# Bench cell with a six-axis arm

**Who needs it**
- Machine builders fit the cell into their packaging lines. A full bottle arrives lying down and must be picked up and set upright.
- They also want to teach the arm other jobs later.

**What it is**
- A six-axis arm with an air-driven gripper, on a table. The table has a rest for the lying bottle, a stand for the upright one, and a see-through guard along the back.
- 100 cells a year.

**It must work with**
- Bottle: 78 mm across, 267 mm long, 0.6 kg full
- Tool flange: ISO 9409-1-31.5-4-M5
- Air: 5 bar
- A separate control cabinet (its own project): 200 V three-phase, 1.7 kW for the axes

**Targets**
- Payload: 5 kg at the tool flange, on top of gripper and full bottle, at any reach
- Reach: at least 550 mm from waist axis to wrist centre; waist turns at least 150° each way
- Axis speeds, waist to flange: 350, 350, 400, 450, 450 and 720°/s
- Repeatability: ±0.05 mm
- If air or current fails, the bottle stays held and the arm doesn't sag
- Waist, shoulder and elbow have hard stops at both ends that take a full-speed run-in with payload. A stop part may be renewed afterwards.
- The guard stops a dropped bottle up to 1.5 m above the floor

**Limits**
- Parked size: 1300 mm wide, 1000 mm deep, 1900 mm high
- Mass: 270 kg
- Table top: 700 to 850 mm above the floor
- Two shifts a day, indoors; splashes from a leaking bottle must not reach drives or electrics in the arm (IP54)

**Who makes it**
- A machining and welding shop for short runs. No permanent moulds or dies; two fitters assemble with hand tools.

**Design reasoning**

## What the level arm asks of each joint

The worst static case is the arm stretched out level. Beyond the flange hang 5 kg, a gripper of about 2.4 kg and the 0.6 kg bottle. I choose a 300 mm upper arm, a 320 mm forearm set 35 mm above the elbow axis, and 85 mm from wrist centre to flange. Reach is 300 + √(320² + 35²) = 622 mm.

At the elbow these loads give (5 × 0.405 + 2.4 × 0.508 + 0.6 × 0.607) × 9.81 = 35 N m, at the shoulder 59 N m and at the wrist bend 10 N m. In the model, elbow, forearm and wrist weigh about 10.7 kg, centred 0.142 m ahead of the elbow, and the upper arm 5.9 kg at 0.17 m from the shoulder. They add 15 and 56 N m, which makes 50 N m at the elbow and 115 at the shoulder.

The other hard case is a run into a stop at full speed. I estimate 132 J at waist or shoulder and 51 J at the elbow.

## Gears without backlash, motors that fit between the cheeks

A planetary gear with one arc minute of play moves the wrist by 0.16 mm even at 550 mm, against a band of 0.1 mm. So all six axes get strain wave units with crossed roller bearings.

- **Shoulder:** size 25, 100:1. The motor gives 1.91 × 100 × 0.7 = 134 N m continuously, against 115.
- **Elbow:** size 20, 80:1. The motor gives 71 N m, against 50. The gear may average about 61, but only 44 at its rated speed.
- **Waist:** size 25, 80:1, with a 45:54 belt. No weight acts about its upright axis. 132 J at 6.1 rad/s means 7.1 kg m², which its 178 N m peak brings to speed in 0.24 s.
- **Forearm roll and wrist bend:** size 17 with a 25:39 belt. The motor gives 0.32 × 1.56 × 51 × 0.7 = 17.8 N m, against 10 plus the wrist's own weight.
- **Flange roll:** size 14, 50:1, rated 7 N m. That carries 5 kg up to 140 mm off the axis.

The motors run at up to 6000 rpm. The closest cases are flange roll, 120 × 50 = 6000, and forearm roll and wrist bend, 75 × 51 × 1.56 = 5970. The shoulder needs 58.3 × 100 = 5830, which is hard on its gear: units of size 25 with grease are usually limited to about 5600. An 80:1 unit needs only 58.3 × 80 = 4670 rpm, but leaves the motor 1.91 × 80 × 0.7 = 107 N m, and the gear an average of about 113, against 115.

Between the shoulder gear and its support bearing the motor has 98 mm. A packaged 600 W servo with brake and encoder is normally longer than that. I therefore buy frameless stators, rotors and brakes and build them into turned 6061 housings. The shoulder motor is then 89 mm long behind its face.

## Two cheeks, and a way through for the lines

A one-sided upper arm would be narrower. But the waist's 178 N m would then tilt the shoulder gear's single roller row, and the cup-type gear leaves no hole for cables. With two cheeks, a hollow trunnion in a 6812 bearing stands 150 mm from that row and shares the moment at 178 / 0.15 = 1.2 kN. The harness passes through its 53 mm bore.

The waist and forearm-roll gears are hollow too, so their motors sit beside them on belts. The wrist-bend motor lies 114 mm back in the forearm, which leaves the wrist free for the flange motor.

Each trunnion floats by 0.8 mm in its cheek, is centred by its bearing and is tightened last. In turret and elbow housing the gear's seat and the bearing's seat are bored in one set-up.

## Cast links

The upper arm would need a billet of about 192 × 181 × 451 mm, or 42 kg, most of it turned to chips. Sand casting in A356 needs only patterns and core boxes. It asks for walls of about 5 mm, draft, 2 to 6 mm of stock on machined faces, and openings for the cores.

The shoulder's torque enters through the far cheek alone. Its floor, 5 mm thick at the thinnest and 100 mm deep, has a section modulus of 5 × 100² / 6 = 8,300 mm³, so the 204 N m peak stresses it to 25 MPa.

Hubs and trunnions are turned from 7075, adapters and bulkhead from 6061. The elbow, side and top covers are PA12 printed from powder, which needs no mould. Laser-cut foam seals them, squeezed from 1.5 to 1 mm. The big arm covers are cast, and toothed washers earth them.

The base's bottom plate is set in liquid gasket, as its ledge is only 2 mm wide. At the wrist bend the fork leaves 3 mm round the gear's ring. A slim lip seal of 60 × 66 × 4 mm fits there and is meant to keep splashes out of the gear.

## Stops for a runaway axis

At the shoulder, a 32 × 32 mm polyurethane buffer squeezed by 40% takes 25.7 cm³ × 3.6 J = 93 J. It then pushes with 18 MPa × 804 mm² = 14.5 kN, or 1.19 kN m at 82 mm radius. The far cheek takes that too, at no more than 143 MPa in its floor, and heat-treated A356 yields at about 165. The elbow's 25 × 25 mm buffers take 44 J.

The waist turns ±170°, and the 20° left over have no room for buffers. A steel dog on the turret meets an 18 mm pin of soft S355 in the base. At peak torque the pin sees 178 / 0.1035 = 1.7 kN at a 50 mm lever, or 150 MPa, and stays elastic. In a crash it bends and is lifted out.

## A gripper that holds without air

At 5 bar the 25 mm piston with its 16 mm rod closes with 145 N, and a spring adds 68 N. Two equal-armed levers drive the jaws.

The bottle sits 70 mm ahead of the levers' push, so the jaws want to tilt. Without its tail a jaw would have 23 mm of guide and a side force of three times the grip. I let the jaws run past each other. Each is then guided over 60 mm, and the side force falls to 1.2 times the grip. Jaws are 42CrMo4 in a hard anodised 6061 body.

## Table, fixtures and guard

The frame is welded from 60 × 3 mm S235 tube, with a 20 mm laser-cut top. A 25 mm top adds 31 kg and brings the cell to 278 kg, over the limit.

The cradle is milled from acetal. Its trough follows the bottle's shoulder and waist, so the bottle lies in one place and only one way round. The stand has an 80 mm nest.

The guard is welded from 35 mm tube, with wire mesh at 34.5 mm pitch. The 30.5 mm openings stop the bottle, and unlike clear sheet they don't scratch blind.

## Cables and hoses

Inside the arm every line is clamped on both sides of each joint that it crosses, with a loop between to share the twist. At the waist about 450 mm are free for ±170°. Power cables to the outer axes part at slim in-line connectors that pass the 26 and 16 mm cable tubes, so a cable is replaced as a finished, tested piece. The gripper's two hoses and switch cables run outside in one free coil.

## Building and servicing it

The table frame comes welded, and the fitters build the motors on the bench. They join turret, waist gear and base, then lower the upper arm over the turret and push the shoulder drive in through the far cheek. Elbow, forearm and wrist follow, then harness, covers, stops and gripper.

The waist motor comes out through a hatch in the table top, and the base's bottom plate then gets fresh liquid gasket. Once its lines are drawn back, the forearm comes off whole after six screws. A 3 mm gauge pin finds the zeros of shoulder, elbow and wrist bend.

## Check against the brief

**Met:**
- Reach is 622 mm and the waist turns ±170°. To lift the bottle from the cradle and set it upright on the stand, the wrist centre needs at most 470 mm from the shoulder.
- The speeds of waist and elbow: their motors need 5600 and 5330 of their 6000 rpm. All six motors add up to 1.7 kW.
- The flange is to the standard. The jaws open by 6 mm each, and the pads' edges then clear the 78 mm bottle by 2 mm on each side.
- The parked cell is 1140 × 865 × 1704 mm, with the table top at 754 mm. The guard reaches 1.7 m.
- Mass is 247 kg, of which the arm has 32.
- Without current the valve keeps the jaws shut. The brakes hold 200 N m at the shoulder, 96 at the elbow and 28 at the wrist bend, so the arm doesn't sag.
- No piece that the shop makes needs a permanent mould or die. Two fitters can assemble the cell with hand tools, a hand press for bearings and pins, and a hoist for the 125 kg table top.

**To be tested:**
- Payload: the elbow's 50 N m are over the 44 that its gear carries at rated speed, and 11 under the average that it may carry. Those 11 must do for heavy castings and for a load whose centre lies ahead of the flange, where every 10 mm adds 0.5 N m. The shoulder gear may average 140 N m, but only 87 at its rated speed. Long fast work at full stretch therefore shortens the gears' life, which must be worked out for two shifts. If it is too short, larger gears are needed, or the buyers' consent to a limit in the controller. The motors' continuous torque also counts on a cooled housing, so their heat in the closed arm must be worked out and tested.
- The speeds of forearm roll, wrist bend and flange roll: their motors need 5970 to 6000 rpm, with nothing to spare at the flange. The maker's curves must show enough torque there at the lowest mains voltage, or the ratios must change.
- Repeatability, and the life of cables and seals over two shifts.
- Grip without air: I estimate 25 N a jaw, which at a friction of 0.5 holds about 26 N against the bottle's 6.
- IP54, above all at the wrist bend, where the lip seal has only 3 mm of height.
- The waist's stop, whose pin must bend by about 19 mm to take 132 J. The rotor's energy and the drive's push bend it further. That must be worked out before release, as dog and pin overlap by only 8.5 mm; if the dog can slip past, the pin must be thicker or longer.

**Missed:** the shoulder's speed, as long as the gear's maker doesn't allow 5830 rpm at its input. The motor reaches 350°/s, but at the usual 5600 rpm the joint turns at only 5600 / 100 × 6 = 336°/s. As an 80:1 unit is too weak, a larger gear or a lighter arm then has to be worked out.

Missed too are the shoulder and elbow stops at their worst. The shoulder's buffers take only 93 J of the 132, and the elbow's 44 J of the 51. The weight of a falling arm adds 115 × 0.156 = 18 J at the shoulder and 50 × 0.118 = 6 J at the elbow. That squeezes them past 40%, and loads the far cheek beyond the 143 MPa. Downward the elbow has less still: only 2° of buffer stroke remain before the fork meets the turret, enough for the drive's peak torque but not for 51 J. With the forearm rolled they can meet from about 65°, so the controller guards everything beyond 60°. Both joints need longer buffers of the same diameter, which keep the force down but cost some swing; their length has to be worked out with the weight's longer fall, the energy of the motor's own rotor and the drive's push until it is cut off. The shoulder's grow to at least 32 × (132 + 18) / 93 = 52 mm, so they must be tried for buckling. The elbow's downward stop must also come sooner, so that its buffer is fully squeezed before 65°.

Forearm roll and flange roll have software limits only. The guard isn't rated to hold the arm, whose fingers reach 933 mm while the guard's frame stands 312 mm from the waist. The cell must therefore stand inside an interlocked fence beyond the reach of the gripper and whatever it holds. The fence isn't part of the cell, and the buyers have yet to be asked for it.

The model that follows has none of these changes yet. The stops must be in it before it is released; the shoulder's gear must be settled before it is ordered.

design.py (build123d, millimetres) builds the pieces and their assembly, and ends with product, the parts list, where each made piece names the folder of its shop programs. Its other words: bodies: what moves as one, the first standing still; joins: how the copies of a body hold; joints: a tree, each at 0 in the pose drawn; stops: copies that meet at the end of a range; loops: pins that close a linkage; couples: gears, screws, belts and cables; springs: their two ends; cables: drawn only; order: each copy with the way it comes from, and how far; show: about six seconds of the product at work; prop: only held or worked on; yearly: how many are made in a year; spec: the ratings, loads, sizes and flows of such a product; drives: what moves each axis; tools: tool points with their payload. Part 1 of 5:

FILE: design.py
"""Bench cell: a six-axis arm with a pneumatic gripper, on a welded table with a bottle cradle, a stand and a mesh guard."""

import math
from bisect import bisect
from functools import cache
from itertools import accumulate
from types import SimpleNamespace as Sizes

from build123d import *


# ---------------------------------------------------------------- sizes of the cell
TABLE_W, TABLE_H, TOP_T, TOP_R = 1040, 754, 20, 12
TABLE_D = 800
TUBE, TUBE_WALL, TUBE_R = 60, 3, 6
PAD_W, PAD_T, PAD_PITCH = 66, 10, 28
FOOT_PLATE_W, FOOT_PLATE_T, FOOT_PLATE_Z = 76, 25, 96
LEG_X, LEG_Y = (TABLE_W - TUBE) / 2, (TABLE_D - TUBE) / 2
LEG_Z0, LEG_Z1 = FOOT_PLATE_Z + FOOT_PLATE_T, TABLE_H - TOP_T - PAD_T
PAD_X, PAD_Y = (TABLE_W - PAD_W) / 2, (TABLE_D - PAD_W) / 2
RAIL_HEIGHTS = (258, LEG_Z1 - TUBE / 2)
GUARD_TUBE, GUARD_WALL, GUARD_R, GUARD_H, GUARD_Z = 35, 2, 4, 1300, 1052
BRACKET_T, BRACKET_H, BRACKET_L, BRACKET_PITCH, BRACKET_NOSE, SHIM_T = 14, 60, 80, 32, 10, 1
BRACKET_HEIGHTS = (468, LEG_Z1 - TUBE / 2)
GUARD_INSIDE = TABLE_W + 2 * (BRACKET_T + SHIM_T)
GUARD_Y = TABLE_D / 2 + 25
PANEL_T, PANEL_SET, WINDOW_W, WINDOW_H, WINDOW_R = 2, 11, 900, 1060, 125
MESH_PITCH, MESH_WIRE, MESH_COLUMNS, MESH_ROWS, MESH_W, MESH_H = 34.5, 4, 29, 33, 972, 1130
CRADLE_L, CRADLE_H, CRADLE_AXIS, CRADLE_PITCH = 230, 124, 131, 160
CRADLE_W, CRADLE_Y, TROUGH_PLAY = 136, -325, 0.5
SUPPLY_X, SUPPLY_W, SUPPLY_L = -215, 54, 120  # the supply cables drop through the table behind the base, on angled plugs
STAND_X, POST_W, POST_H, POST_PITCH, STAND_BLOCK_H, HEAD_D, HEAD_H = -403, 48, 133, 26, 26, 140, 57
STAND_Y, NEST_D, NEST_DEPTH = -55, 80, 12
BOTTLE_D, BOTTLE_TOP, BOTTLE_FOOT, LYING_BOTTLE_X = 78, 125, -142, 273
BOTTLE_HEEL, BOTTLE_WAIST, BOTTLE_BAND, BOTTLE_SHOULDER, BOTTLE_NECK, BOTTLE_RING, WAIST_D, BOTTLE_NECK_D = -112, -78, 26, 42, 96, 100, 58, 36

# ---------------------------------------------------------------- axes of the arm
ROBOT_X, SHOULDER_H, UPPER_ARM, ELBOW_OFFSET, FOREARM, WRIST, GRIP_X = 288, 330, 300, 35, 320, 85, 202
ROBOT_Y = 95
POSE = {"J1": -85, "J2": 14, "J3": 17.5, "J4": -50, "J5": -26, "J6": 41}
# Stops lie up to three degrees beyond them on J1, J2, J3 and J5. They bound each joint, and nothing else: with J3 over 60 the controller's zones keep fork and gripper off the turret.
# No stop keeps the arm off the guard, which is a screen behind the table and isn't rated to hold it: the cell stands inside an interlocked fence beyond the gripper's reach.
LIMITS = {"J1": (-170, 170), "J2": (-100, 100), "J3": (-205, 70), "J4": (-190, 190), "J5": (-120, 120), "J6": (-360, 360)}

# Each link has x forward and z up at its zero; the gears lie on its -y side, the harness on its +y side.
BASE_AT = Pos(ROBOT_X, ROBOT_Y, TABLE_H) * Rot(0, 0, -90)
TURRET_AT = BASE_AT * Rot(0, 0, POSE["J1"]) * Pos(0, 0, SHOULDER_H)
ARM_AT = TURRET_AT * Rot(0, POSE["J2"], 0)
ELBOW_AT = ARM_AT * Pos(0, 0, UPPER_ARM) * Rot(0, POSE["J3"], 0)
FOREARM_AT = ELBOW_AT * Pos(0, 0, ELBOW_OFFSET) * Rot(POSE["J4"], 0, 0)
WRIST_AT = FOREARM_AT * Pos(FOREARM, 0, 0) * Rot(0, POSE["J5"], 0)
HAND_AT = WRIST_AT * Pos(WRIST, 0, 0) * Rot(POSE["J6"], 0, 0)

# ---------------------------------------------------------------- shop sizes
FIT, TIGHT, LEAD = 0.04, 0.008, 0.5  # play of a pilot, interference of a bearing ring, lead-in chamfer
STOCK, DRAFT = 2.5, 1.5
GASKET_T, RUBBER_T, FOAM_T, STOP_PITCH = 1, 1.2, 1.5, 7.2  # gaskets as squeezed, and as cut from soft rubber or closed-cell foam; stop pins of the nylon covers
PITCH = {2: 0.4, 3: 0.5, 4: 0.7, 5: 0.8, 6: 1, 8: 1.25, 10: 1.5, 12: 1.75, 16: 2}
CLEAR = {2: 2.4, 3: 3.4, 4: 4.5, 5: 5.5, 6: 6.6, 8: 9, 10: 11}
HEAD = {2: 3.8, 3: 5.5, 4: 7, 5: 8.5, 6: 10, 8: 13, 10: 16}
KEY_AF = {2: 1.5, 3: 2.5, 4: 3, 5: 4, 6: 5, 8: 6, 10: 8}
DOWEL_D, DOWEL_L, DOWEL_TIGHT, MARK_W, MARK_DEPTH = 4, 10, 0.02, 2, 1  # clocking pins and zero marks
# J2, J3 and J5 are mastered with a gauge pin, which at their zero slides through trunnion and cheek into the housing
GAUGE_D, GAUGE_WAY, ARM_GAUGE, WRIST_GAUGE = 3, 4, [(0, -53)], [(-36.5, 0)]
FLOAT = 0.8  # play of a trunnion in its cheek and round its screws: its bearing centres it on the gear's axis, and its screws are tightened last

# ---------------------------------------------------------------- drives
# Bearings: bore, outside, width, outside of the inner ring.
BEARINGS = {"6901": (12, 24, 6, 15.8), "688": (8, 16, 5, 10.2), "6812": (60, 78, 10, 66), "6810": (50, 65, 7, 55)}
# Motors: z = 0 is the mounting face, the shaft points to +z; front, stator_at, length and so on are depths behind that face.
# kit: whose shaft, seal and connector it takes. socket: across, along the shaft, and out from the stator, for eight poles at 4.2 or 3 pitch.
LARGE = Sizes(name="Large", kit="Large", d=68, length=50, front=9, spigot=30, pcd=44, screw=4, plate=4, stator=56, gap=32, stator_at=12, stack=32, rotor_seat=15, bearing="6901", socket=(18, 9.6, 13),
              seal=(12, 20, 4), shield=7, brake=16, tie=3, tie_pcd=62, tie_length=30, stub=10, end=10, shoulder=8, hub=14.5, key=(3, 10, 1.8), draw=4, washer=14, cable=6, core=1.6)
SMALL = Sizes(name="Small", kit="Small", d=44, length=38, front=7, spigot=20, pcd=28, screw=3, plate=3, stator=36, gap=20, stator_at=10, stack=22, rotor_seat=10, bearing="688", socket=(15.6, 7.4, 10),
              seal=(8, 14, 3), shield=5, brake=14, tie=2, tie_pcd=40, tie_length=25, stub=7, end=6, shoulder=5, hub=10.5, key=(2, 7, 1.2), draw=2, washer=9, cable=5, core=1.2)
SHOULDER = Sizes(**{**vars(LARGE), "name": "Shoulder", "d": 82, "stator": 70, "gap": 40, "tie_pcd": 76})
CLOCKS = {"J1": 225, "J2": 225, "J3": 180, "J4": 225, "J5": -45, "J6": 270}  # where each motor's socket points
SPIGOT_H, STUB_FLAT, WAVE_H, HOOD_H, HOOD_NOSE = 2, 1, 0.8, 10, 3
WINDING_H, WINDING_IN, STATOR_STEP = 1.2, 2.5, 0.7  # the potted winding heads keep 1.8 from all earthed metal
BRAKE_PLATE, BRAKE_DISC, BRAKE_GAP, BRAKE_HUB = 1.5, 4, 0.15, 10
MAGNET_D, MAGNET_H, MAGNET_LIFT, HOLDER_D, HOLDER_PIN = 6, 2.5, 2.5, 8, 3  # about 85 mT at the sensor, whose face is 1.3 away
ENCODER_D, ENCODER_PITCH, ENCODER_POST, BOARD_T, CAP_D, CAP_H, CAP_WALL = 32, 25, 8, 1.6, 35.4, 16, 1.2
BOOT_W, BOOT_H, BOOT_Z, BOOT_END = 9, 4.4, 12, 19.5
# Cup-type strain wave units: z = 0 is the flange's face toward the motor, the output face is at z = length. pin: the radius of its dowel.
CUPS = {
    25: Sizes(size=25, d=107, t=10, body=86, length=40, pcd=96, n=8, screw=5, pilot=67, pilot_h=3, cam=61, out=66, boss=14, out_pcd=42, out_screw=6, centre=20, pin=27, seat=84, flange=4, back=11, motor=SHOULDER),
    20: Sizes(size=20, d=93, t=10, body=72, length=36, pcd=82, n=8, screw=5, pilot=56, pilot_h=3, cam=49, out=54, boss=14, out_pcd=32, out_screw=6, centre=14, pin=22.5, seat=72, flange=4, back=11, motor=LARGE),
    14: Sizes(size=14, d=72, t=7, body=56, length=24, pcd=65, n=6, screw=3, pilot=40, pilot_h=2, cam=34, out=42, boss=10, out_pcd=32, out_screw=3, centre=14, pin=16, seat=54, flange=3, back=7, motor=SMALL),
}
# Hollow hat-type units: the outer ring is z = 0 to t, the inner ring's face is at z = length.
HATS = {
    25: Sizes(size=25, d=110, t=22, ring=85, length=34, pcd=102, n=12, screw=4, out_pcd=77, out_screw=4, cam=61, shaft=38, bore=29, ends=(1, 62.5), o_ring=65),
    17: Sizes(size=17, d=80, t=12, ring=60, length=22, pcd=74, n=12, screw=3, out_pcd=54, out_screw=3, cam=41, shaft=25, bore=19, ends=(-14.5, 21), o_ring=44),
}
# Belt stages, HTD 3M: teeth on the motor and on the gear, belt width, length of the gear pulley's hub and of its teeth.
BELTS = {"Large": Sizes(motor=45, gear=54, width=9, hub=7, face=12, hat=25), "Small": Sizes(motor=25, gear=39, width=6, hub=5, face=7.5, hat=17)}
BELT_PITCH, CORD_LINE, BELT_T, FLANGE_T = 3, 0.381, 1.2, 1
KEY_AT, RETAINER_T, RETAINER_GROOVE, RETAINER_WALL, RETAINER_END = 1.5, 0.6, 0.35, 1.9, 1.5  # a key's start from its shoulder; the ring that holds a gear pulley, and the shaft beyond that pulley
GROOVE_DEPTH, GROOVE_R, GROOVE_EDGE = 1.28, 0.91, 0.3  # HTD 3M
CENTRES = {"J1": 84.6, "J4": 33.8, "J5": 113.8}  # for belts of 318, 165 and 324
PLATE_SLOTS = {"Large": [(-37, -36), (-37, 36)], "Small": [(-12, -30), (-12, 30)]}  # the gear lies toward -x
PLATE_SCREW = {"Large": 5, "Small": 4}
HUBS = {25: Sizes(rim=128, pilot=110, pcd=119, screw=5, seal=(86, 98, 6)), 20: Sizes(rim=115, pilot=96, pcd=106, screw=4, seal=(72, 84, 6))}
HUB_T, HUB_SCREWS = 6, 8
TUBES = {"J1": Sizes(d=28, flange=46, length=64), "J4": Sizes(d=18, flange=42, length=38)}
J1_SEAL, J4_SEAL, J5_SEAL, J6_SEAL = (130, 145, 8), (90, 100, 6), (60, 66, 4), (40, 50, 4)  # that of J5 runs on the gear's own ring
SLEEVE_T = 0.5  # hardened sleeves under the lips of J1 and J4

# ---------------------------------------------------------------- stops and harness fittings
# Screw-in buffers of 95 Shore A polyurethane meet cast lugs, and are changed from outside. Squeezed by 40%, at 18 MPa, they take 3.6 J a cm3: 93, 44 and 11 J.
# Folding down, J3 has only 2 degrees of that stroke before the fork meets the turret: enough for its peak torque, or for 110 degrees a second.
# r and y: where a buffer's axis passes the joint's; face: how far its free end lies from the middle of the link; cap: its steel striking plate; over: degrees past the range.
BUFFERS = {"J2": Sizes(name="Shoulder", d=32, h=34, cap=2, stud=8, deep=10, r=82, y=-90, face=53, over=1.5), "J3": Sizes(name="Elbow", d=25, h=27, cap=2, stud=8, deep=9, r=85, y=-76, face=37, over=0.3),
           "J5": Sizes(name="Wrist", d=20, h=10, cap=0, stud=6, deep=8, r=67, y=0, face=38, over=2)}
STOP_ANGLES = {joint: {-1: LIMITS[joint][0] - b.over, 1: LIMITS[joint][1] + b.over} for joint, b in BUFFERS.items()}
# The 20 degrees that J1 leaves have no room for buffers: a dog on the turret's rim meets a soft steel pin that stands in a boss of the base.
WAIST_PIN = Sizes(r=103.5, d=18, tip=14, tip_h=11, boss=39, boss_z=108, deep=40, free=54, grub=5, grub_z=88)
DOG = Sizes(r=90, z=-159, w=46, h=14, t=10, tongue=12, out=20, drop=17.5, pitch=28, stations=(180, 105, 255))  # more dogs, on the spare flats, narrow the sector to 98 degrees each way
# Harness clamps and clips: the loop's width and height inside, and its middle over the foot.
CLAMPS = {"Base": (22, 22, 32), "Forearm": (14.5, 14.5, 15), "Wrist": (9, 8, 9), "Arm": (21, 17, 15), "Fork": (11, 7, 7.5), "Line": (11, 11, 9)}
# Those that are screwed down by a tab: the loop's diameter inside, its middle over the tab's underside, and from the screw.
TAB_CLAMPS = {"Turret": (22, 12.5, 19), "Elbow": (22, 1, 20), "Line": (9, 6, 11)}
STRAP_W, STRAP_T, CLAMP_THREAD, TAB_T, LUG_T, LUG_BARREL, WASHER_T = 6, 1.5, 4.5, 2, 0.8, (6.5, 0), 0.4
COUPLINGS, COUPLING_L = {"Large": 12, "Small": 9.5}, 44  # in-line connectors, slim enough to pass the cable tubes beside the other lines

# ---------------------------------------------------------------- links
# Base
BASE_W, BASE_FOOT, BASE_BOLTS, BASE_D, BASE_H, BASE_WALL = 196, 14, 170, 172, 161, 5
BOX_BACK, BOX_W, BOX_H, DECK_Z, DECK_UNDER, DECK_HOLE, COLLAR_Z, J1_MOTOR_Z = -160, 116, 152, 150, 141, 60, 174, 114
BASE_DOWELS = [(83, -55), (-55, 83)]
BASE_STEP_R, WAIST_MARK = 74, 135
ANGLE_Y, ANGLE_LEG, ANGLE_DROP, ANGLE_T, ANGLE_L, ANGLE_SCREWS, BASE_CLAMP_Z = -32, 30, 60, 4, 26, [(-6.5, -52), (6.5, -52)], 68
BOTTOM_Z, BOTTOM_T = 5, 2
BOTTOM_SCREWS = [(53, 53), (53, -53), (-30, 69), (-30, -69), (-140, 44), (-140, -44)]
PANEL_Z, PANEL_W, PANEL_H, CONNECTOR_T = 79, 92, 120, 3
PANEL_SOCKETS = {"Power": Sizes(at=(-15, -26), hole=38.4, insert=34, screws=35, flange=44), "Signal": Sizes(at=(22.5, -26), hole=23, insert=19, screws=23, flange=30)}
BATTERY_AT, BATTERY_W, BATTERY_H, AIR_INLET_AT, EARTH_AT = (0, 32), 58, 34, (-18, 4.5), (18, 2)
JUNCTION_X, JUNCTION_W, JUNCTION_L, JUNCTION_POST = 40, 50, 84, 8
CARRIER_Z, CARRIER_T, CARRIER_SCREWS = 62, 2, [(JUNCTION_X, -60), (JUNCTION_X, 60)]
SIGNAL_PLUG, BATTERY_PLUG, ENCODER_PLUGS = (0, -28), (0, 31), [(x, y) for x in (-11, 11) for y in (0, -14, 14)]
# Turret
TOWER_R, TOWER_HALF, TURRET_HALF, TURRET_RIM, TURRET_UNDER, TURRET_FLOOR, WALL = 78, 64, 73, 93, -167, -136, 5
ZERO_LUG, ZERO_LUG_Y = (-77, -151), 70
TURRET_HATCH_X, TURRET_HATCH_Z, TURRET_COVER_W, TURRET_COVER_H, TURRET_COVER_T = -95, -105, 84, 60, 3
TURRET_CLAMP_X, TURRET_CLAMP_Z = -56, -119  # its screw, on a rib behind the hatch
GEAR_Y, GEAR_BOSS_Y, BEARING_BOSS_Y = -58, -43, 51
# Upper arm: radius at the shoulder, half the shank, radius at the elbow
ARM_WAIST, ARM_EDGE, ARM_TRAY, ARM_COVER = (81, 50, 67), (74.5, 48, 66), (62, 42, 55.5), (73.5, 48, 66)
CHEEK_IN, CHEEK_SEAT, CHEEK_GAP, TRAY_FLOOR, CHEEK_OUT, COVER_H = 66, 77, 81, 87, 96, 23
TOOLING_HOLES, PLUG_HOLE = [(0, 90), (0, 216)], 7
HARNESS_Y, ARM_EARTH, ARM_EARTH_Y = TRAY_FLOOR + CLAMPS["Arm"][2], (24, 73), TRAY_FLOOR - 2
SWING_R = (127, 141)  # room for the turret and the elbow between the cheeks
WEB_FRONT, WEB_BACK, WEB_Z, BOSS_FLAT = -5, -37, 142, 75  # the folded forearm lies between the cheeks, before or behind the web, with room for the buffers to give
ARM_COVER_SCREWS = [(0, -69), (69, 0), (-69, 0), (44, 66), (-44, 66), (44, 248), (-44, 248), (62, UPPER_ARM), (-62, UPPER_ARM), (0, UPPER_ARM + 62)]
ARM_LUGS, ARM_LUG_Y = [(-83.5, 10, 22), (46, -72, -60), (9, -84, -72), (-5, -84, -72)], (78, 92)  # on the shoulder's barrel: how far along x, and from z to z
# Elbow: x, y0, y1, z0, z1, fullness above and below, widest line
ELBOW_ROWS = [(-76, -56, 56, -62, 65, (4, 5), 5), (-40, -60, 60, -63, 94, (2.8, 5), 25), (0, -61, 61, -58, 97, (2.4, 4), 33), (35, -61, 61, -40, 97, (2.2, 2.6), 35), (63, -61, 61, -26, 96.5, (2, 2), 35)]
ELBOW_COVER_ROWS = [(-100, -53, 53, -58, 60, (4, 5), 5), (-73, -56, 56, -62, 67, (4, 5), 5)]
ELBOW_R, ELBOW_BACK, ELBOW_FRONT, ELBOW_BORE, ELBOW_HATCH = 68, -72, 59, 98, 92
ELBOW_COVER_SCREWS = [(-41, -44), (41, -44), (-41, 46), (41, 46)]
ELBOW_PAD, ELBOW_PAD_Y, EYE_BOSS, EYE_BOSS_Y = (0, 75), 53, (44, 83), 50
ELBOW_RIBS = [(60.5, [(-27, 48, 3), (-26, 88, 4), (-37, 88, 4), (-38, 48, 3)]), (58, [(-31, 56, 2.5), (-55, 90, 2.5), (-44, 49, 2.5)]), (58, [(49, 56, 3), (49, 73, 4), (39, 73, 4), (39, 56, 3)])]
RING_D, RING_PCD, RING_STEP, RING_SEAM, RING_END, J4_GEAR_X, J4_MOTOR_X = 122, 110, 66, 75, 90, 72, 53
ELBOW_CLAMP_Z = -52  # its screw, under the elbow cover
# Forearm
NECK_X, NECK_D, FOREARM_BACK, FOREARM_KNEE, FOREARM_HIGH, FORK_R, FORK_IN, FORK_OUT, THROAT_X, SIDE_COVER_H = 91, 115, 116, 232, 53, 46, 40, 60, 252, 17
THROAT_PAD, THROAT_PAD_Z = (237, 28), 49
J5_GEAR_Y, J5_MOTOR_Y, FORK_SEAT, NECK_WALL_X, NECK_HOLE = -58, -56, 46, 103, 37.5
COLLAR_X, FOREARM_ROOM, FOREARM_CLAMP_AT, FORK_CLIP_X = 82, 51, (186, 36), 256
SIDE_COVER_SCREWS = [(x, s * z) for x, z in ((125, 44), (FOREARM_KNEE, 48), (FOREARM, 43)) for s in (1, -1)]
TOP_COVER = Sizes(back=122, end=205, half=53, foot=FOREARM_HIGH + GASKET_T, eaves=70, crown=75, heel=58, slope=27, blend=15)
TOP_COVER_SCREWS = [(x, y) for x in (152, 197) for y in (-44, 44)]
TOP_SEAT_R, TOP_SEAT_OVERRUN = 6, 5  # the corners of the gasket's seat under the cover, and how far the cutter runs past it
TOOL_SOCKET_X, TOOL_SOCKET_Z, HATCH_X, HATCH_L, HATCH_W = 141, 59, 162, 66, 64
VALVE_AT, VALVE_Z, VALVE_SCREWS, VALVE_PORTS = (162, -10), -44, [(-20, 0), (20, 0)], [(-11, 0), (11, 0), (0, 0)]
VALVE_L, VALVE_W, VALVE_H, SWITCH_SOCKET_AT = 48, 15, 18, (186, 15)
AIR_ELBOW, TOOL_PLUG = Sizes(high=8, out=14, turn=-45), Sizes(high=22, out=24, turn=-20)  # their mouths, and where they point under the forearm
LINE_CLAMP_AT, GRIP_CLAMP_X = (219, -44), 21  # the screws of the clamps of the gripper's lines
# Wrist
WRIST_R, WRIST_HALF, WRIST_SHOULDER, WRIST_FRONT, WRIST_INSIDE, NOSE_D, NOSE_END = 46, 38, 36, 47, 28, 76, 79
WRIST_SCREWS = [(y, z) for y in (-31, 31) for z in (-31, 31)]
WRIST_CLAMP_AT, WRIST_CLAMP_Z = (6, -14), -38
WRIST_GAUGE_DEPTH = 3  # the gauge pin's hole ends in the wall
FLANGE_D, FLANGE_PCD, FLANGE_RECESS, FLANGE_PIN = 40, 31.5, 20, 5  # ISO 9409-1-31.5-4-M5

# ---------------------------------------------------------------- gripper: x from the tool flange, the jaws move along y
GRIP_FOOT, GRIP_WAIST, GRIP_HEAD, GUIDE_X, GRIP_END, LID_T = 26, 34, 108, 129, 147, 4
GRIP_HIGH, FOOT_HALF, WAIST_HALF, HEAD_HALF, GUIDE_HALF = 34, 42, 20, 31, 27
BORE, PLUG_BORE, ROD, BORE_FLOOR, PISTON_X, PISTON_FRONT, OPENS, CLOSES, PORTS = 25, 27, 16, 81, 48, 59, 6, 1.5, (43, 66)
SPRING = Sizes(wire=2, outer=24, coils=3.5, free=40)  # shuts the jaws with 68 N when the air is gone
JAW_IN, JAW_TAIL, JAW_BAR, LANE_IN, LANE_DEPTH, GUIDE_PLAY, JAW_DOWELS, GRIP_DOWEL = 8, -29, 33, 15, 3, 0.045, [(138, -8), (138, 8)], (-35, 0)
PIVOT_X, PIVOT_Y, PIVOT_D, LEVER_ARM, LEVER_T, LEVER_BALL = 114, 24, 4, 18, 6, 6
FINGER_X, FINGER_STEP, FINGER_END, FINGER_IN, FINGER_OUT, FINGER_SCREWS = 116, 181, 197, 46, 57, [(138, -22), (138, 22)]
PAD_X0, PAD_X1, PAD_IN, PAD_HIGH, VEE, PAD_SCREWS = 165, 226, 35, 22, 20, [(174, -12), (174, 12)]
SWITCH_X, SWITCH_L, SWITCH_W, LEAD_HOLE = (62, 86), 20, 6, (95, 14)
PISTON_MAGNET_X, STRIP_W, STRIP_T = 71, 12, 1


# ---------------------------------------------------------------- patterns, planes and sketches
def polar(r, angle):
    return r * math.cos(math.radians(angle)), r * math.sin(math.radians(angle))


def circle_of(n, pcd, start=None):
    """A bolt circle; it straddles the x axis unless a start angle is given."""
    return [polar(pcd / 2, (180 / n if start is None else start) + 360 * k / n) for k in range(n)]


def corners(w, h):
    return [(i * w / 2, j * h / 2) for i in (-1, 1) for j in (-1, 1)]


def pair(pitch):
    return [(-pitch / 2, 0), (pitch / 2, 0)]


def about(centre, points):
    return [(centre[0] + x, centre[1] + y) for x, y in points]


def level(z, way=1, x=0, y=0):
    """A plane that looks up or down."""
    return Plane((x, y, z), (1, 0, 0), (0, 0, way))


def under(points):
    """Points of the plan, as a plane that looks down has them."""
    return [(x, -y) for x, y in points]


def flank(y, way, x=0, z=0):
    """A plane that looks along y."""
    return Plane((x, y, z), (1, 0, 0), (0, way, 0))


def cheek(y, way):
    """A plane that looks along y, with its own y along the upper arm."""
    return Plane((0, way * y, 0), (-way, 0, 0), (0, way, 0))


def across(x, way=1, z=0):
    """A plane that looks along x, with its own y upward."""
    return Plane((x, 0, z), (0, way, 0), (way, 0, 0))


def axial(x, way=1, z=0):
    """A plane that looks along x, with its own x upward."""
    return Plane((x, 0, z), (0, 0, 1), (way, 0, 0))


def outline(points):
    """A sketch through (x, y) or (x, y, corner radius)."""
    spots, runs, edges = [Vector(p[0], p[1]) for p in points], [], []
    for k, p in enumerate(points):
        here = spots[k]
        if len(p) < 3 or not p[2]:
            runs.append((here, here))
            continue
        a, b = (spots[k - 1] - here).normalized(), (spots[(k + 1) % len(spots)] - here).normalized()
        half = math.acos(a.dot(b)) / 2
        runs.append((here + a * (p[2] / math.tan(half)), here + (a + b).normalized() * (p[2] / math.sin(half) - p[2]), here + b * (p[2] / math.tan(half))))
    for run, after in zip(runs, runs[1:] + runs[:1]):
        if len(run) == 3:
            edges.append(Edge.make_three_point_arc(*run))
        if (after[0] - run[-1]).length > 1e-6:
            edges.append(Edge.make_line(run[-1], after[0]))
    face = Face(Wire(edges))
    return face if face.normal_at().Z > 0 else outline(points[::-1])


def oblong(w, h, r=0, at=(0, 0)):
    return outline([(at[0] + i * w / 2, at[1] + j * h / 2, r) for i, j in ((-1, -1), (1, -1), (1, 1), (-1, 1))])


def span(x0, x1, y0, y1, r=0):
    return oblong(x1 - x0, y1 - y0, r, ((x0 + x1) / 2, (y0 + y1) / 2))


def disc(d, at=(0, 0)):
    return Face(Wire.make_circle(d / 2, level(0, 1, *at)))


def hexagon(af):
    return outline(circle_of(6, af / math.cos(math.radians(30)), 0))


def dogbone(r0, half, r1, blend=30):
    """The upper arm's outline: two barrels, a shank, and blends between them."""
    y0, y1 = (math.sqrt((r + blend) ** 2 - (half + blend) ** 2) for r in (r0, r1))
    low, high = Vector(half + blend, y0), Vector(half + blend, UPPER_ARM - y1)
    top = Vector(0, UPPER_ARM)
    a, b, c, d = low.normalized() * r0, Vector(half, low.Y), Vector(half, high.Y), top + (high - top).normalized() * r1
    ab, cd = low + ((a + b) / 2 - low).normalized() * blend, high + ((c + d) / 2 - high).normalized() * blend
    left = lambda p: Vector(-p.X, p.Y)
    arc, line = Edge.make_three_point_arc, Edge.make_line
    return Face(Wire([arc(left(a), (0, -r0), a), arc(a, ab, b), line(b, c), arc(c, cd, d), arc(d, (0, UPPER_ARM + r1), left(d)),
                      arc(left(d), left(cd), left(c)), line(left(c), left(b)), arc(left(b), left(ab), left(a))]))


def tip_d(teeth):
    """The outside diameter of an HTD 3M pulley."""
    return round(teeth * BELT_PITCH / math.pi - 2 * CORD_LINE, 2)


def toothed(teeth):
    """An HTD pulley's outline: round grooves, blended into the lands."""
    tip = tip_d(teeth) / 2
    groove, blend, edges = tip - GROOVE_DEPTH + GROOVE_R, tip - GROOVE_EDGE, []
    half = math.degrees(math.acos((groove ** 2 + blend ** 2 - (GROOVE_R + GROOVE_EDGE) ** 2) / (2 * groove * blend)))
    centre, land = Vector(polar(blend, half)), Vector(polar(tip, half))
    side = centre + (Vector(groove, 0) - centre).normalized() * GROOVE_EDGE
    edge = [side, centre + ((side + land) / 2 - centre).normalized() * GROOVE_EDGE, land]
    before = [Vector(p.X, -p.Y) for p in edge[::-1]]
    for k in range(teeth):
        for arc in (before, (before[-1], Vector(tip - GROOVE_DEPTH, 0), side), edge, (land, Vector(polar(tip, 180 / teeth)), Vector(polar(tip, 360 / teeth - half)))):
            edges.append(Edge.make_three_point_arc(*(p.rotate(Axis.Z, 360 * k / teeth) for p in arc)))
    return Face(Wire(edges))


def swung(points, angle):
    """Points (x, z) or (x, z, corner radius) of a link, as the link before has them when their joint stands at that angle."""
    return [(*tuple(Vector(p[0], p[1]).rotate(Axis.Z, -angle))[:2], *p[2:]) for p in points]


def buffer_seat(joint, way):
    """The face that a buffer stands on: on the turret for J2, on the upper arm for J3, on the forearm for J5."""
    b, turn = BUFFERS[joint], Rot(0, STOP_ANGLES[joint][way], 0)
    if joint == "J2":
        return Plane(turn * Pos(0, b.y, 0) * across(way * (b.face + b.h), -way, b.r).location)
    if joint == "J3":
        return level(UPPER_ARM + way * (b.face - b.h), way, b.r, b.y)
    return Plane(Pos(FOREARM, 0, 0) * turn * level(-way * (b.face + b.h), way, b.r, b.y).location)


# ---------------------------------------------------------------- features of the piece being built
CUT = Mode.SUBTRACT
FEATURES = []  # the table of machined features, which the programs are written from


def listed(kind, plane, **sizes):
    FEATURES.append(Sizes(kind=kind, plane=plane, **sizes))


def prism(sketch, z0, z1, plane=Plane.XY, mode=Mode.ADD):
    extrude(plane.offset(z0) * sketch, z1 - z0, dir=plane.z_dir, mode=mode)


def drafted(sketch, height, plane=Plane.XY, edge=0, both=False, draft=DRAFT):
    """A solid that rises from the plane with draft, its far edge rounded."""
    solid = Solid.extrude_taper(sketch, (0, 0, height), draft) if draft else Solid.extrude(sketch, (0, 0, height))
    if edge:
        solid = solid.fillet(edge, solid.edges().group_by(Axis.Z)[-1])
    return plane * (solid.fuse(solid.mirror(Plane.XY)) if both else solid)


def chamfered(steps):
    """(diameter, z) or (diameter, z, chamfer) as a polygon of (radius, z)."""
    spots, points = [Vector(s[0] / 2, s[1]) for s in steps], []
    for k, s in enumerate(steps):
        near = (spots[k - 1], spots[(k + 1) % len(steps)])
        points += [spots[k] + (n - spots[k]).normalized() * s[2] for n in near] if len(s) > 2 else [spots[k]]
    return [(p.X, p.Y) for p in points]


def spun(points, plane=Plane.XY, mode=Mode.ADD):
    """Revolves (radius, z) or (radius, z, corner radius) about the plane's normal."""
    revolve(plane * (Plane.XZ * outline(points)), Axis(plane.origin, plane.z_dir), mode=mode)


def turned(steps, grooves=(), plane=Plane.XY):
    """A lathe profile of (diameter, z, chamfer), less its grooves (root diameter, z0, z1)."""
    spun(chamfered(steps), plane)
    for root, z0, z1 in grooves:
        sleeve(max(s[0] for s in steps) + 1, root, z0, z1, plane, CUT)
    listed("turn", plane, points=chamfered(steps), grooves=grooves)


def sleeve(d, bore, z0, z1, plane=Plane.XY, mode=Mode.ADD):
    spun([(bore / 2, z0), (d / 2, z0), (d / 2, z1), (bore / 2, z1)], plane, mode)


def core_print(d, z0, z1, plane, mode=Mode.ADD):
    """A round opening of a core, which tapers outward and ends in a shallow cone."""
    spun([(0, z0), (d / 2, z0), (d / 2 - (z1 - z0) * 0.03, z1), (0, z1 + d * 0.08)], plane, mode)


def sink(plane, points, profile):
    """Takes one revolved form out at each point."""
    form = Solid.revolve(Plane.XZ * outline([(0, profile[0][1]), *profile, (0, profile[-1][1])]), 360, Axis.Z)
    with Locations(*[plane.location * Pos(*p) for p in points]):
        add(form, mode=CUT)


def drilled(plane, points, d, depth, counterbore=None, countersink=0, blind=False):
    mouth = [(counterbore[0] / 2, 0), (counterbore[0] / 2, -counterbore[1]), (d / 2, -counterbore[1])] if counterbore else [(d / 2, 0)]
    sink(plane, points, [*([(countersink / 2, 0), (d / 2, (d - countersink) / 2)] if countersink else mouth), (d / 2, -depth)])
    listed("drill", plane, points=points, d=d, depth=depth, counterbore=counterbore, countersink=countersink, blind=blind)


def spot_faced(plane, points, d, depth):
    sink(plane, points, [(d / 2, 0), (d / 2, -depth)])
    listed("spot", plane, points=points, counterbore=(d, depth))


def tapped(plane, points, m, depth, blind=True):
    """Coarse threads; the tap runs two pitches past a through hole, and the drill two past the tap."""
    core = round(m - PITCH[m] + 0.001, 1)
    end = depth + 2.1 * PITCH[m] * (not blind)
    sink(plane, points, [(m / 2, 0), (m / 2, -end), (core / 2, -end), (core / 2, -end - 2 * PITCH[m])])
    listed("tap", plane, points=points, d=m, core=core, depth=depth, blind=blind)


def reamed(plane, points, d, depth, blind=False, lead=0.3):
    sink(plane, points, [(d / 2 + lead, 0)] * bool(lead) + [(d / 2, -lead), (d / 2, -depth)] + [(d / 2 - 0.1, -depth), (d / 2 - 0.1, -depth - 1)] * blind)
    listed("ream", plane, points=points, d=d, depth=depth, blind=blind, lead=lead)


def seat(plane, d, depth, lead=LEAD, cored=0, fine=True):
    """A round seat with its lead-in; fine ones are H7. cored: what is open before it is cut."""
    sink(plane, [(0, 0)], [(d / 2 + lead, 0), (d / 2, -lead), (d / 2, -depth)] if lead else [(d / 2, 0), (d / 2, -depth)])
    listed("seat", plane, d=d, depth=depth, lead=lead, cored=cored, fine=fine)


def line_bored(plane, d, depth, cored):
    """A seat that is roughed from its own side, and bored H7 from the other, in one set-up with the seat there."""
    seat(plane, d, depth, cored=cored)
    FEATURES[-1].fine = "later"
    listed("bore", Plane(plane.offset(-depth).origin, plane.x_dir, -plane.z_dir), d=d, depth=depth + 0.5)


def collar(plane, d, depth, outside):
    """Clears all round a spigot, and gives it a lead-in."""
    spun([(d / 2 - 1, 0), (outside / 2, 0), (outside / 2, -depth), (d / 2, -depth), (d / 2, -1)], plane, CUT)
    listed("collar", plane, d=d, depth=depth, outside=outside, lead=1)


def back_faced(plane, d, depth, hole):
    """A spot face on the far side of a wall, which lies that deep under the plane."""
    sleeve(d, 0, -depth - 4, -depth, plane, CUT)
    listed("back", plane, d=d, depth=depth, hole=hole, width=4)


def pocket(plane, sketch, depth, tool, through=False):
    prism(sketch, -depth, 0, plane, CUT)
    listed("pocket", plane, sketch=sketch, depth=depth, tool=tool, through=through)


def faced(plane, sketch, stock=2 * STOCK):
    """Takes the casting's stock off down to the plane."""
    prism(sketch, 0, stock, plane, CUT)
    listed("face", plane, sketch=sketch, stock=stock)


def dowel_holes(plane, points, tight=False, through=0):
    """A clocking pin is pressed into one piece, and slides into the other."""
    reamed(plane, points, DOWEL_D - DOWEL_TIGHT * tight, through or DOWEL_L / 2 + 0.5, blind=not through)


def zero_mark(plane, r0, r1, angle=0):
    pocket(plane, span(r0, r1, -MARK_W / 2, MARK_W / 2, 0.9).rotate(Axis.Z, angle), MARK_DEPTH, 1.5)


def socket_way(plane, m, clock, depth):
    """A notch beside a motor's bore lets its socket and brake leads through."""
    wide, _, out = m.socket
    pocket(plane, span(m.d / 2 - 6, m.stator / 2 + out + 1.5, -wide / 2 - 1.5, wide / 2 + 1.5, 3.2).rotate(Axis.Z, clock), depth, 6)


def plate_seat(plane, w, h):
    """The opening, the gasket's rebate and the threads for a cover plate of that size."""
    pocket(plane, oblong(w - 20, h - 20, 8), 14, 12, through=True)
    pocket(plane, oblong(w - 10, h - 10, 13), GASKET_T, 12)
    tapped(plane, corners(w - 10, h - 10), 4, 6)


def stop_pins(plane, screws):
    """Two pins beside each screw of a cover go through the foam and stand on the casting."""
    for spot in screws:
        for pin in about(spot, pair(STOP_PITCH)):
            prism(disc(2.8, pin), 0, GASKET_T + 1, plane)


def stop_slots(screws):
    for spot in screws:
        prism(oblong(STOP_PITCH + CLEAR[3], CLEAR[3], CLEAR[3] / 2, spot), 0, FOAM_T, mode=CUT)


def profiled(sketch, z0, z1, plane=Plane.XY, tool=12):
    """A prism whose sides are milled from the plane's side."""
    prism(sketch, z0, z1, plane)
    listed("profile", plane.offset(z1), sketch=sketch, depth=z1 - z0, tool=tool)


# ---------------------------------------------------------------- sculpted bodies
def parted_section(x, y0, y1, z0, z1, n, mid):
    """The outline across X at x: y0 to y1 wide at height mid, z0 to z1 high; n above and below: 2 an ellipse, 6 nearly square. Its halves lean away from a mould's parting at y = 0."""
    fine = []
    for t in (math.pi * (0.5 - k / 400) for k in range(401)):
        high, power = (z1 - mid, n[0]) if t > 0 else (z0 - mid, n[1])
        y = y1 * round(math.cos(t), 12) ** (2 / power)
        fine.append(Vector(x, y, mid + (high - math.copysign(0.04 * y, high)) * abs(math.sin(t)) ** (2 / power)))
    run = [0, *accumulate((b - a).length for a, b in zip(fine, fine[1:]))]
    spots = [(bisect(run, s := run[-1] * k / 14) - 1, s) for k in range(1, 14)]
    points = [fine[0], *(fine[i] + (fine[i + 1] - fine[i]) * ((s - run[i]) / (run[i + 1] - run[i])) for i, s in spots), fine[-1]]
    half = lambda way: Edge.make_spline([Vector(x, way * p.Y, p.Z) for p in points], [Vector(0, s * way, -0.04) * (run[-1] / 14) for s in (1, -1)], parameters=list(range(15)), scale=False)
    return Wire([half(1), half(-1)])


def even(rows, count=14):
    """Rows at even steps, on curves that pass through the given ones and never overshoot them."""
    flat = [(*r[:5], *(r[5] if isinstance(r[5], tuple) else (r[5], r[5])), r[6]) for r in rows]
    steps = [math.hypot(b[0] - a[0], max(abs(v - u) for u, v in zip(a[1:5], b[1:5]))) for a, b in zip(flat, flat[1:])]
    rates = [[(v - u) / h for u, v in zip(a, b)] for a, b, h in zip(flat, flat[1:], steps)]
    slopes = [rates[0], *([2 * p * q / (p + q) if p * q > 0 else 0 for p, q in zip(a, b)] for a, b in zip(rates, rates[1:])), rates[-1]]
    out = []
    for i in range(count):
        s, k = i * sum(steps) / (count - 1), 0
        while k < len(steps) - 1 and s > steps[k]:
            s, k = s - steps[k], k + 1
        t, h = s / steps[k], steps[k]
        r = [(1 + 2 * t) * (1 - t) ** 2 * a + t * (1 - t) ** 2 * h * p + t * t * (3 - 2 * t) * b + t * t * (t - 1) * h * q for a, b, p, q in zip(flat[k], flat[k + 1], slopes[k], slopes[k + 1])]
        out.append((*r[:5], (r[5], r[6]), r[7]))
    return out


def sculpted(rows, wall=0, edge=0):
    """A smooth solid along X through the rows; with a wall, the room inside it. edge: the radius that rounds its first end."""
    if wall:
        slope = lambda k, i: (rows[min(k + 1, len(rows) - 1)][i] - rows[max(k - 1, 0)][i]) / (rows[min(k + 1, len(rows) - 1)][0] - rows[max(k - 1, 0)][0])
        rows = [(r[0] + wall * bool(edge), *(r[i] + wall * math.hypot(1, slope(k, i)) * (1 if i % 2 else -1) for i in range(1, 5)), *r[5:]) for k, r in enumerate(rows)]
    if edge:
        (x, y0, y1, z0, z1, n, mid), r = rows[0], edge - wall
        turns = [(r * (1 - math.cos(math.radians(a))), r * (1 - math.sin(math.radians(a)))) for a in range(10, 91, 10)]
        rows = [(x + on, y0 + off, y1 - off, z0 + off, z1 - off, n, mid) for on, off in turns] + rows[1:]
    return Solid.make_loft([parted_section(*r) for r in even(rows)])


# ---------------------------------------------------------------- base
BOSS_Z, J1_MOTOR_SCREWS = J1_MOTOR_Z + LARGE.plate, [(-CENTRES["J1"] - x, y) for x, y in PLATE_SLOTS["Large"]]


@cache
def base_skin():
    with BuildPart() as skin:
        r, bottom = BASE_D / 2, level(-STOCK)
        add(drafted(oblong(BASE_W, BASE_W, 13), BASE_FOOT + 1.5 + STOCK, bottom, edge=2))
        spun([(0, 0), (r + 5, 0), (r + 5, BASE_FOOT), (r, BASE_FOOT + 7, 8), (r - 3.5, BOX_H, 2), (BASE_STEP_R, BOX_H, 2), (BASE_STEP_R - 1, BASE_H + STOCK, 1.5), (J1_SEAL[0] / 2 + 3, BASE_H + STOCK, 3), (J1_SEAL[0] / 2 + STOCK, COLLAR_Z + STOCK), (0, COLLAR_Z + STOCK)])
        add(drafted(span(BOX_BACK - 5.8, 0, -BOX_W / 2, BOX_W / 2, 14), BOX_H + STOCK, bottom, edge=8))
        add(drafted(span(r - 30, WAIST_PIN.r + WAIST_PIN.boss / 2, -WAIST_PIN.boss / 2, WAIST_PIN.boss / 2, 19), WAIST_PIN.boss_z + 2 * STOCK, bottom, edge=2))
    return skin.part


@cache
def base_core():
    with BuildPart() as core:
        r, bottom = BASE_D / 2 - BASE_WALL, level(-STOCK)
        spun([(0, -STOCK), (r, -STOCK), (r - 3.5, DECK_UNDER + 2, 5), (0, DECK_UNDER + 2)])
        add(drafted(span(BOX_BACK + 8, 0, WALL - BOX_W / 2, BOX_W / 2 - WALL, 10), BOX_H - WALL + STOCK, bottom, edge=4))
        spun([(0, BASE_H), (82, BASE_H), (74, DECK_UNDER + 2, 5), (50, DECK_UNDER + 2, 3), (46, DECK_UNDER - 2), (0, DECK_UNDER - 2)], mode=CUT)
        add(drafted(oblong(26, 42, 12), WAIST_PIN.r - r + 22, across(r - 12, 1, 36), edge=6, draft=4))  # lightens the stop pin's boss
        for x, y in CARRIER_SCREWS:
            spun([(0, 0), (9, 0, 1), (10, 14, 6), (0, 14)], level(CARRIER_Z, 1, x * 1.03, y * 1.03), CUT)
        for x, y in BOTTOM_SCREWS:
            spun([(0, -STOCK), (10, -STOCK), (10, 20, 6), (0, 20)], level(0, 1, x, y), CUT)
        for x, y in J1_MOTOR_SCREWS + ANGLE_SCREWS:
            spun([(0, 0), (7, 0), (8.5, 45), (0, 45)], level(BOSS_Z - 2, 1, x, y), CUT)
        add(drafted(span(BOX_BACK, r + 6, -r - 6, r + 6, 30), 25, level(-STOCK, -1)))
        spun([(0, 130), (DECK_HOLE / 2 - STOCK, 130), (DECK_HOLE / 2 - STOCK, DECK_Z + 4.5), (55, DECK_Z + 4.5, 3), (56, COLLAR_Z + STOCK), (55, COLLAR_Z + 25), (0, COLLAR_Z + 25)])
    return core.part


def bottom_outline(grow=0):
    with BuildSketch() as plan:
        Circle(BASE_D / 2 - 3 + grow)
        add(span(BOX_BACK + 6 - grow, 0, 3 - BOX_W / 2 - grow, BOX_W / 2 - 3 + grow, 11 + grow))
    return plan.sketch.face()


def make_base():
    gear, skin, core = HATS[25], base_skin(), base_core()
    with BuildPart() as base:
        add(skin)
        add(core, mode=CUT)
        faced(level(0, -1), span(BOX_BACK - 8, WAIST_PIN.r + WAIST_PIN.boss / 2 + 2, -BASE_W / 2 - 2, BASE_W / 2 + 2), STOCK)
        pocket(level(0, -1), bottom_outline(0.5), BOTTOM_Z, 20)
        tapped(level(BOTTOM_Z, -1), under(BOTTOM_SCREWS), 4, 8)
        reamed(level(0, -1), under(BASE_DOWELS), 8, BASE_FOOT + 2)
        drilled(level(0, -1), corners(BASE_BOLTS, BASE_BOLTS), CLEAR[10], BASE_FOOT + 2)
        for x, y in J1_MOTOR_SCREWS + ANGLE_SCREWS:
            seat(level(BOSS_Z - 3, -1, x, y), 26, 3, 0, fine=False)
        tapped(level(BOSS_Z, -1), under(J1_MOTOR_SCREWS + ANGLE_SCREWS), PLATE_SCREW["Large"], 12)
        tapped(level(CARRIER_Z, -1), CARRIER_SCREWS, 4, 8)
        faced(level(COLLAR_Z), disc(BASE_D - 30), STOCK)
        collar(level(COLLAR_Z), J1_SEAL[0] - 2 * SLEEVE_T - FIT, COLLAR_Z - BASE_H, BASE_D)
        pin = WAIST_PIN
        pocket(level(pin.boss_z + STOCK, 1, pin.r), disc(pin.boss - 4), STOCK, 10)
        reamed(level(pin.boss_z), [(pin.r, 0)], pin.d, pin.deep, blind=True, lead=0)
        tapped(across(pin.r + pin.boss / 2 - 2, 1, pin.grub_z), [(0, 0)], pin.grub, (pin.boss - pin.d) / 2 - 1, blind=False)
        zero_mark(level(BOX_H), BASE_STEP_R + 3, BASE_D / 2, WAIST_MARK)
        seat(level(COLLAR_Z), gear.d + 8, COLLAR_Z - DECK_Z - 3, cored=50, fine=False)
        seat(level(DECK_Z + 3), gear.ring, 3, cored=50)
        seat(level(DECK_Z), DECK_HOLE, 12, cored=50, fine=False)
        back_faced(level(DECK_Z), gear.out_pcd + 9, DECK_Z - DECK_UNDER, DECK_HOLE)
        drilled(level(DECK_Z), inner_screws(gear), CLEAR[gear.out_screw], DECK_Z - DECK_UNDER)
        dowel_holes(level(DECK_Z), inner_pin(gear), through=DECK_Z - DECK_UNDER)
        spot_faced(level(BASE_FOOT + 2), corners(BASE_BOLTS, BASE_BOLTS), 20, 2)
        back = across(BOX_BACK, -1, PANEL_Z)
        faced(back, oblong(BOX_W + 4, 164), 7)
        plate_seat(back, PANEL_W, PANEL_H)
    return base.part


# ---------------------------------------------------------------- turret
def turret_block(inset, floor):
    """Flat flanks between a bowed front and back, under shoulders that slope toward the barrel."""
    half, front, back = TURRET_HALF - inset, 96 - inset, inset - 100
    with BuildSketch() as plan:
        with BuildLine():
            ThreePointArc((front - 22, -half), (front, 0), (front - 22, half))
            Line((front - 22, half), (back + 12, half))
            ThreePointArc((back + 12, half), (back, 0), (back + 12, -half))
            Line((back + 12, -half), (front - 22, -half))
        make_face()
        fillet(plan.vertices(), 10 - inset)
    side = outline([(110, floor), (110, -116 - 1.6 * inset), (70 - inset / 2, -63 - inset, 12), (-60, -49 - inset), (-90, -49 - inset, 14), (-115, -70 - inset), (-115, floor)])
    return Solid.extrude(level(-170) * plan.sketch.face(), (0, 0, 140)) & drafted(side, 80, flank(0, -1), both=True)


def scoop(inset, way):
    """The hollow in which the upper arm's barrel turns."""
    spun([(0, TOWER_HALF + STOCK - inset), (80, TOWER_HALF + STOCK - inset), (80 + STOCK, TOWER_HALF - 0.5 - inset), (88 + inset / 2, TOWER_HALF - 0.5 - inset, 4), (114 + inset / 2, 82 - inset), (114 + inset / 2, 90), (0, 90)], flank(0, way), CUT)


def shoulder_lug(way):
    """Carries a buffer of J2 on the far flank, and leads its load down into the floor"""
    b = BUFFERS["J2"]
    inner, outer = swung([(way * (b.face + b.h - 3), b.r + side * (b.d / 2 + 1), 2) for side in (-1, 1)], STOP_ANGLES["J2"][way])
    foot, root = TURRET_FLOOR - 8, TURRET_HALF - 23
    lug = drafted(outline([inner, outer, (outer[0] - way * 6, foot, 5), (inner[0] + way * 4, foot, 5)]), b.d / 2 - b.y - root, flank(-root, -1), edge=1, draft=1)
    return lug & Solid.extrude(across(-100) * outline([(0, 0), (b.y - b.d, 0), (b.y - b.d, outer[1] + 4), (-TURRET_HALF - 2, foot - 1), (0, foot - 1)]), (200, 0, 0))

@cache
def turret_skin():
    block, lugs = turret_block(0, -153), [shoulder_lug(way) for way in (1, -1)]
    with BuildPart() as skin:
        add(block)
        spun([(0, -70), (TOWER_R - 2, -70), (TOWER_R, 0), (TOWER_R - 2, 70), (0, 70)], flank(0, 1))
        for way in (1, -1):
            scoop(0, way)
        add(lugs)
        spun([(0, TURRET_UNDER - 5), (TURRET_RIM, TURRET_UNDER - 5), (TURRET_RIM, -151, 4), (TURRET_HALF - 3, -143), (0, -143)])
        add(drafted(oblong(18, 20, 3, ZERO_LUG), ZERO_LUG_Y, flank(0, -1), edge=1, both=True))  # pad for the zero mark of J1
        prism(outline([(0, TURRET_UNDER - 4), (100, TURRET_UNDER - 2), (100, -180), (-100, -180), (-100, TURRET_UNDER - 2)]), -100, 100, across(0), CUT)
    return skin.part


def drive_bosses(gear):
    """Takes the bosses of a gear and of its support bearing out of a core, and adds their openings."""
    spun([(0, -GEAR_BOSS_Y), (gear.d / 2 + 1, -GEAR_BOSS_Y, 3), (gear.d / 2 + 8, TOWER_HALF), (0, TOWER_HALF)], flank(0, -1), CUT)
    spun([(0, BEARING_BOSS_Y), (62, BEARING_BOSS_Y, 3), (66, TOWER_HALF), (0, TOWER_HALF)], flank(0, 1), CUT)
    step = -GEAR_Y - gear.flange + STOCK
    spun([(0, 30), (gear.seat / 2 - STOCK, 30), (gear.seat / 2 - STOCK, step), (gear.d / 2 - STOCK, step), (gear.d / 2 - STOCK - 1, 90), (0, 90)], flank(0, -1))
    core_print(68, 30, 90, flank(0, 1))


def drive_seats(gear, joint):
    """The seats of a motor adapter and of a 6812 bearing, whose outer ring floats. The smaller is bored through the larger, so that they share one axis."""
    floor = GEAR_Y + gear.flange
    seat(flank(-TOWER_HALF, -1), gear.d + 1, TOWER_HALF + floor, cored=gear.seat - 6, fine=False)
    seats = [(flank(floor, -1), gear.seat, GEAR_BOSS_Y - floor + 3.5), (flank(TOWER_HALF, 1), BEARINGS["6812"][1], TOWER_HALF - BEARING_BOSS_Y + 0.5)]
    smaller, larger = sorted(seats, key=lambda s: s[1])
    line_bored(*smaller, cored=64)
    seat(*larger, cored=64)
    tapped(flank(floor, -1), circle_of(gear.n, gear.pcd), gear.screw, GEAR_BOSS_Y - floor + 3, blind=False)
    socket_way(flank(floor, -1), gear.motor, CLOCKS[joint], GEAR_BOSS_Y - floor + 1)
    reamed(flank(TOWER_HALF, 1), ARM_GAUGE, GAUGE_D, 6, blind=True)


@cache
def turret_core():
    block = turret_block(WALL, TURRET_FLOOR - 2)
    with BuildPart() as core:
        add(block)
        prism(outline([(TURRET_HATCH_X + 9, 0), (TURRET_HATCH_X + 10.5, 60), (-110, 60), (-110, -60), (TURRET_HATCH_X + 10.5, -60)]), -150, -40, mode=CUT)
        add(drafted(oblong(50, TURRET_COVER_H - 24, 6, (TURRET_HATCH_X - 5, TURRET_HATCH_Z)), TURRET_COVER_W / 2 - 13, flank(0, -1), both=True, draft=6))
        spun([(0, -70), (TOWER_R - WALL - 2, -70), (TOWER_R - WALL, 0), (TOWER_R - WALL - 2, 70), (0, 70)], flank(0, 1))
        prism(span(-51, 39, -70, -40), -62, 62, flank(0, -1))
        for way in (1, -1):
            spun([(0, TOWER_HALF - WALL), (90, TOWER_HALF - WALL, 8), (116, 77), (116, 90), (0, 90)], flank(0, way), CUT)
        drive_bosses(CUPS[25])
        add(drafted(span(TURRET_CLAMP_X - 1.5, TURRET_CLAMP_X + 9, TURRET_FLOOR - 8, TURRET_CLAMP_Z + 6, 2), 6, flank(0, -1), edge=1, both=True), mode=CUT)
        spun([(0, -120), (17, -120), (17, -150.5), (66, -150.5, 3), (69, -160), (69, -195), (0, -205)])
    return core.part


def dog_seat(angle):
    return Plane(Rot(0, 0, angle) * across(DOG.r, 1, DOG.z).location)


def make_turret():
    gear, skin, core = HATS[25], turret_skin(), turret_core()
    gear_face = DECK_Z + gear.length - SHOULDER_H
    with BuildPart() as turret:
        add(skin)
        add(core, mode=CUT)
        faced(level(TURRET_UNDER, -1), disc(2 * TURRET_RIM + 4))
        seat(level(TURRET_UNDER, -1), J1_SEAL[1], J1_SEAL[2], cored=134)
        seat(level(TURRET_UNDER + J1_SEAL[2], -1), 126, gear_face - 3 - TURRET_UNDER - J1_SEAL[2], 0, cored=30, fine=False)
        seat(level(gear_face - 3, -1), gear.d, 3, cored=30)
        seat(level(gear_face, -1), TUBES["J1"].flange, 2, 0.3, cored=30, fine=False)
        tapped(level(gear_face, -1), circle_of(gear.n, gear.pcd), gear.screw, TURRET_FLOOR - gear_face, blind=False)
        for way in (1, -1):
            seat(flank(way * (TOWER_HALF + 3), way), 168, 3, 0, cored=60, fine=False)
        drive_seats(CUPS[25], "J2")
        for angle in DOG.stations:
            pocket(level(TURRET_UNDER, -1), span(DOG.r, DOG.r + 20, -DOG.w / 2 - 8, DOG.w / 2 + 8, 6.5).rotate(Axis.Z, -angle), DOG.h + 4, 12)
            tapped(dog_seat(angle), pair(DOG.pitch), 8, 12)
        for way, angle in STOP_ANGLES["J2"].items():
            b = BUFFERS["J2"]
            pocket(flank(b.y - b.d / 2, -1), oblong(14, b.d + 16, 6.5, (way * (b.face + b.h - 7), b.r)).rotate(Axis.Z, -angle), b.d + 0.5, 12)
            tapped(buffer_seat("J2", way), [(0, 0)], b.stud, b.deep + 2)
        zero_mark(level(TURRET_UNDER, -1), TURRET_RIM - 8, TURRET_RIM + 2, -WAIST_MARK)
        hatch = across(TURRET_HATCH_X, -1, TURRET_HATCH_Z)  # the way to the plug of J2 and to the clamp
        pocket(hatch.offset(6), oblong(TURRET_COVER_W + 2, TURRET_COVER_H + 2, 6.5), 6, 12)
        plate_seat(hatch, TURRET_COVER_W, TURRET_COVER_H)
        rib = across(TURRET_CLAMP_X, -1, TURRET_CLAMP_Z)
        spot_faced(rib.offset(2), [(0, 2.5)], 16, 2)
        tapped(rib, [(0, 0)], 4, 9, blind=False)
    return turret.part


def make_turret_cover():
    with BuildPart() as cover:
        prism(oblong(TURRET_COVER_W, TURRET_COVER_H, 5.5), 0, TURRET_COVER_T)
        drilled(level(TURRET_COVER_T), corners(TURRET_COVER_W - 10, TURRET_COVER_H - 10), CLEAR[4], TURRET_COVER_T)
    return cover.part


def make_waist_dog():
    with BuildPart() as dog:
        profiled(span(-DOG.w / 2, DOG.w / 2, -DOG.drop, DOG.h / 2, 2), 0, DOG.out, tool=16)
        for way in (1, -1):
            beside = sorted((way * DOG.tongue / 2, way * (DOG.w / 2 + 5)))
            pocket(level(DOG.out), span(*beside, -DOG.drop - 5, DOG.h, 4.2), DOG.out - DOG.t, 8)
            pocket(level(DOG.t), span(*beside, -DOG.drop - 5, -DOG.h / 2, 4.2), DOG.t, 8, through=True)
        drilled(level(DOG.out), pair(DOG.pitch), 8.4, DOG.out)
    return dog.part


def make_waist_pin():
    p = WAIST_PIN
    d, grub = p.d - FIT, p.grub_z - p.boss_z
    with BuildPart() as pin:
        turned([(0, -p.deep - 1), (d, -p.deep - 1, 1.5), (d, p.free - p.tip_h - 6), (p.tip, p.free - p.tip_h), (p.tip, p.free, 1.5), (0, p.free)], [(p.d - 1, grub - 3, grub + 3)])
    return pin.part


# ---------------------------------------------------------------- upper arm
def ridge_roof(half):
    """Keeps what lies within that half width, with draft away from x = 0."""
    prism(outline([(0, half), (-130, half - 3), (-130, 3 - half), (0, -half), (130, 3 - half), (130, half - 3)]), -150, 450, mode=Mode.INTERSECT)


def elbow_ear():
    """Stands forward from the far cheek, and carries both buffers of J3"""
    b, root = BUFFERS["J3"], ARM_WAIST[2] - 10
    return drafted(span(b.y - b.d / 2 - 3, -CHEEK_IN, b.h - b.face - 2, b.face - b.h + 2, 2), b.r + b.d / 2 - root, across(root, 1, UPPER_ARM), edge=1, draft=1)


@cache
def upper_arm_skin():
    with BuildPart() as skin:
        loft([cheek(y, -1) * dogbone(*sizes) for y, sizes in ((-101, ARM_EDGE), (-82, ARM_WAIST), (82, ARM_WAIST), (101, ARM_EDGE))], ruled=True)
        ridge_roof(CHEEK_OUT + 4)
        for x, z0, z1 in ARM_LUGS:
            way = math.copysign(1, x)
            add(drafted(span(*sorted(way * y for y in ARM_LUG_Y), z0, z1, 3), abs(x), across(0, way), edge=1, draft=1))
        b = BUFFERS["J2"]
        for way in (1, -1):  # pads that strike the buffers of J2
            add(drafted(span(*sorted(-way * y for y in (CHEEK_GAP + 1.5, CHEEK_OUT + 2)), b.r - b.d / 2, b.r + b.d / 2, 3), 13, across(way * (b.face - 13), way), edge=1))
        add(drafted(oblong(2 * CHEEK_GAP - 4, 84, 16), WEB_BACK + 56, across(-56, 1, WEB_Z), draft=30), mode=CUT)
        add(elbow_ear())
    return skin.part
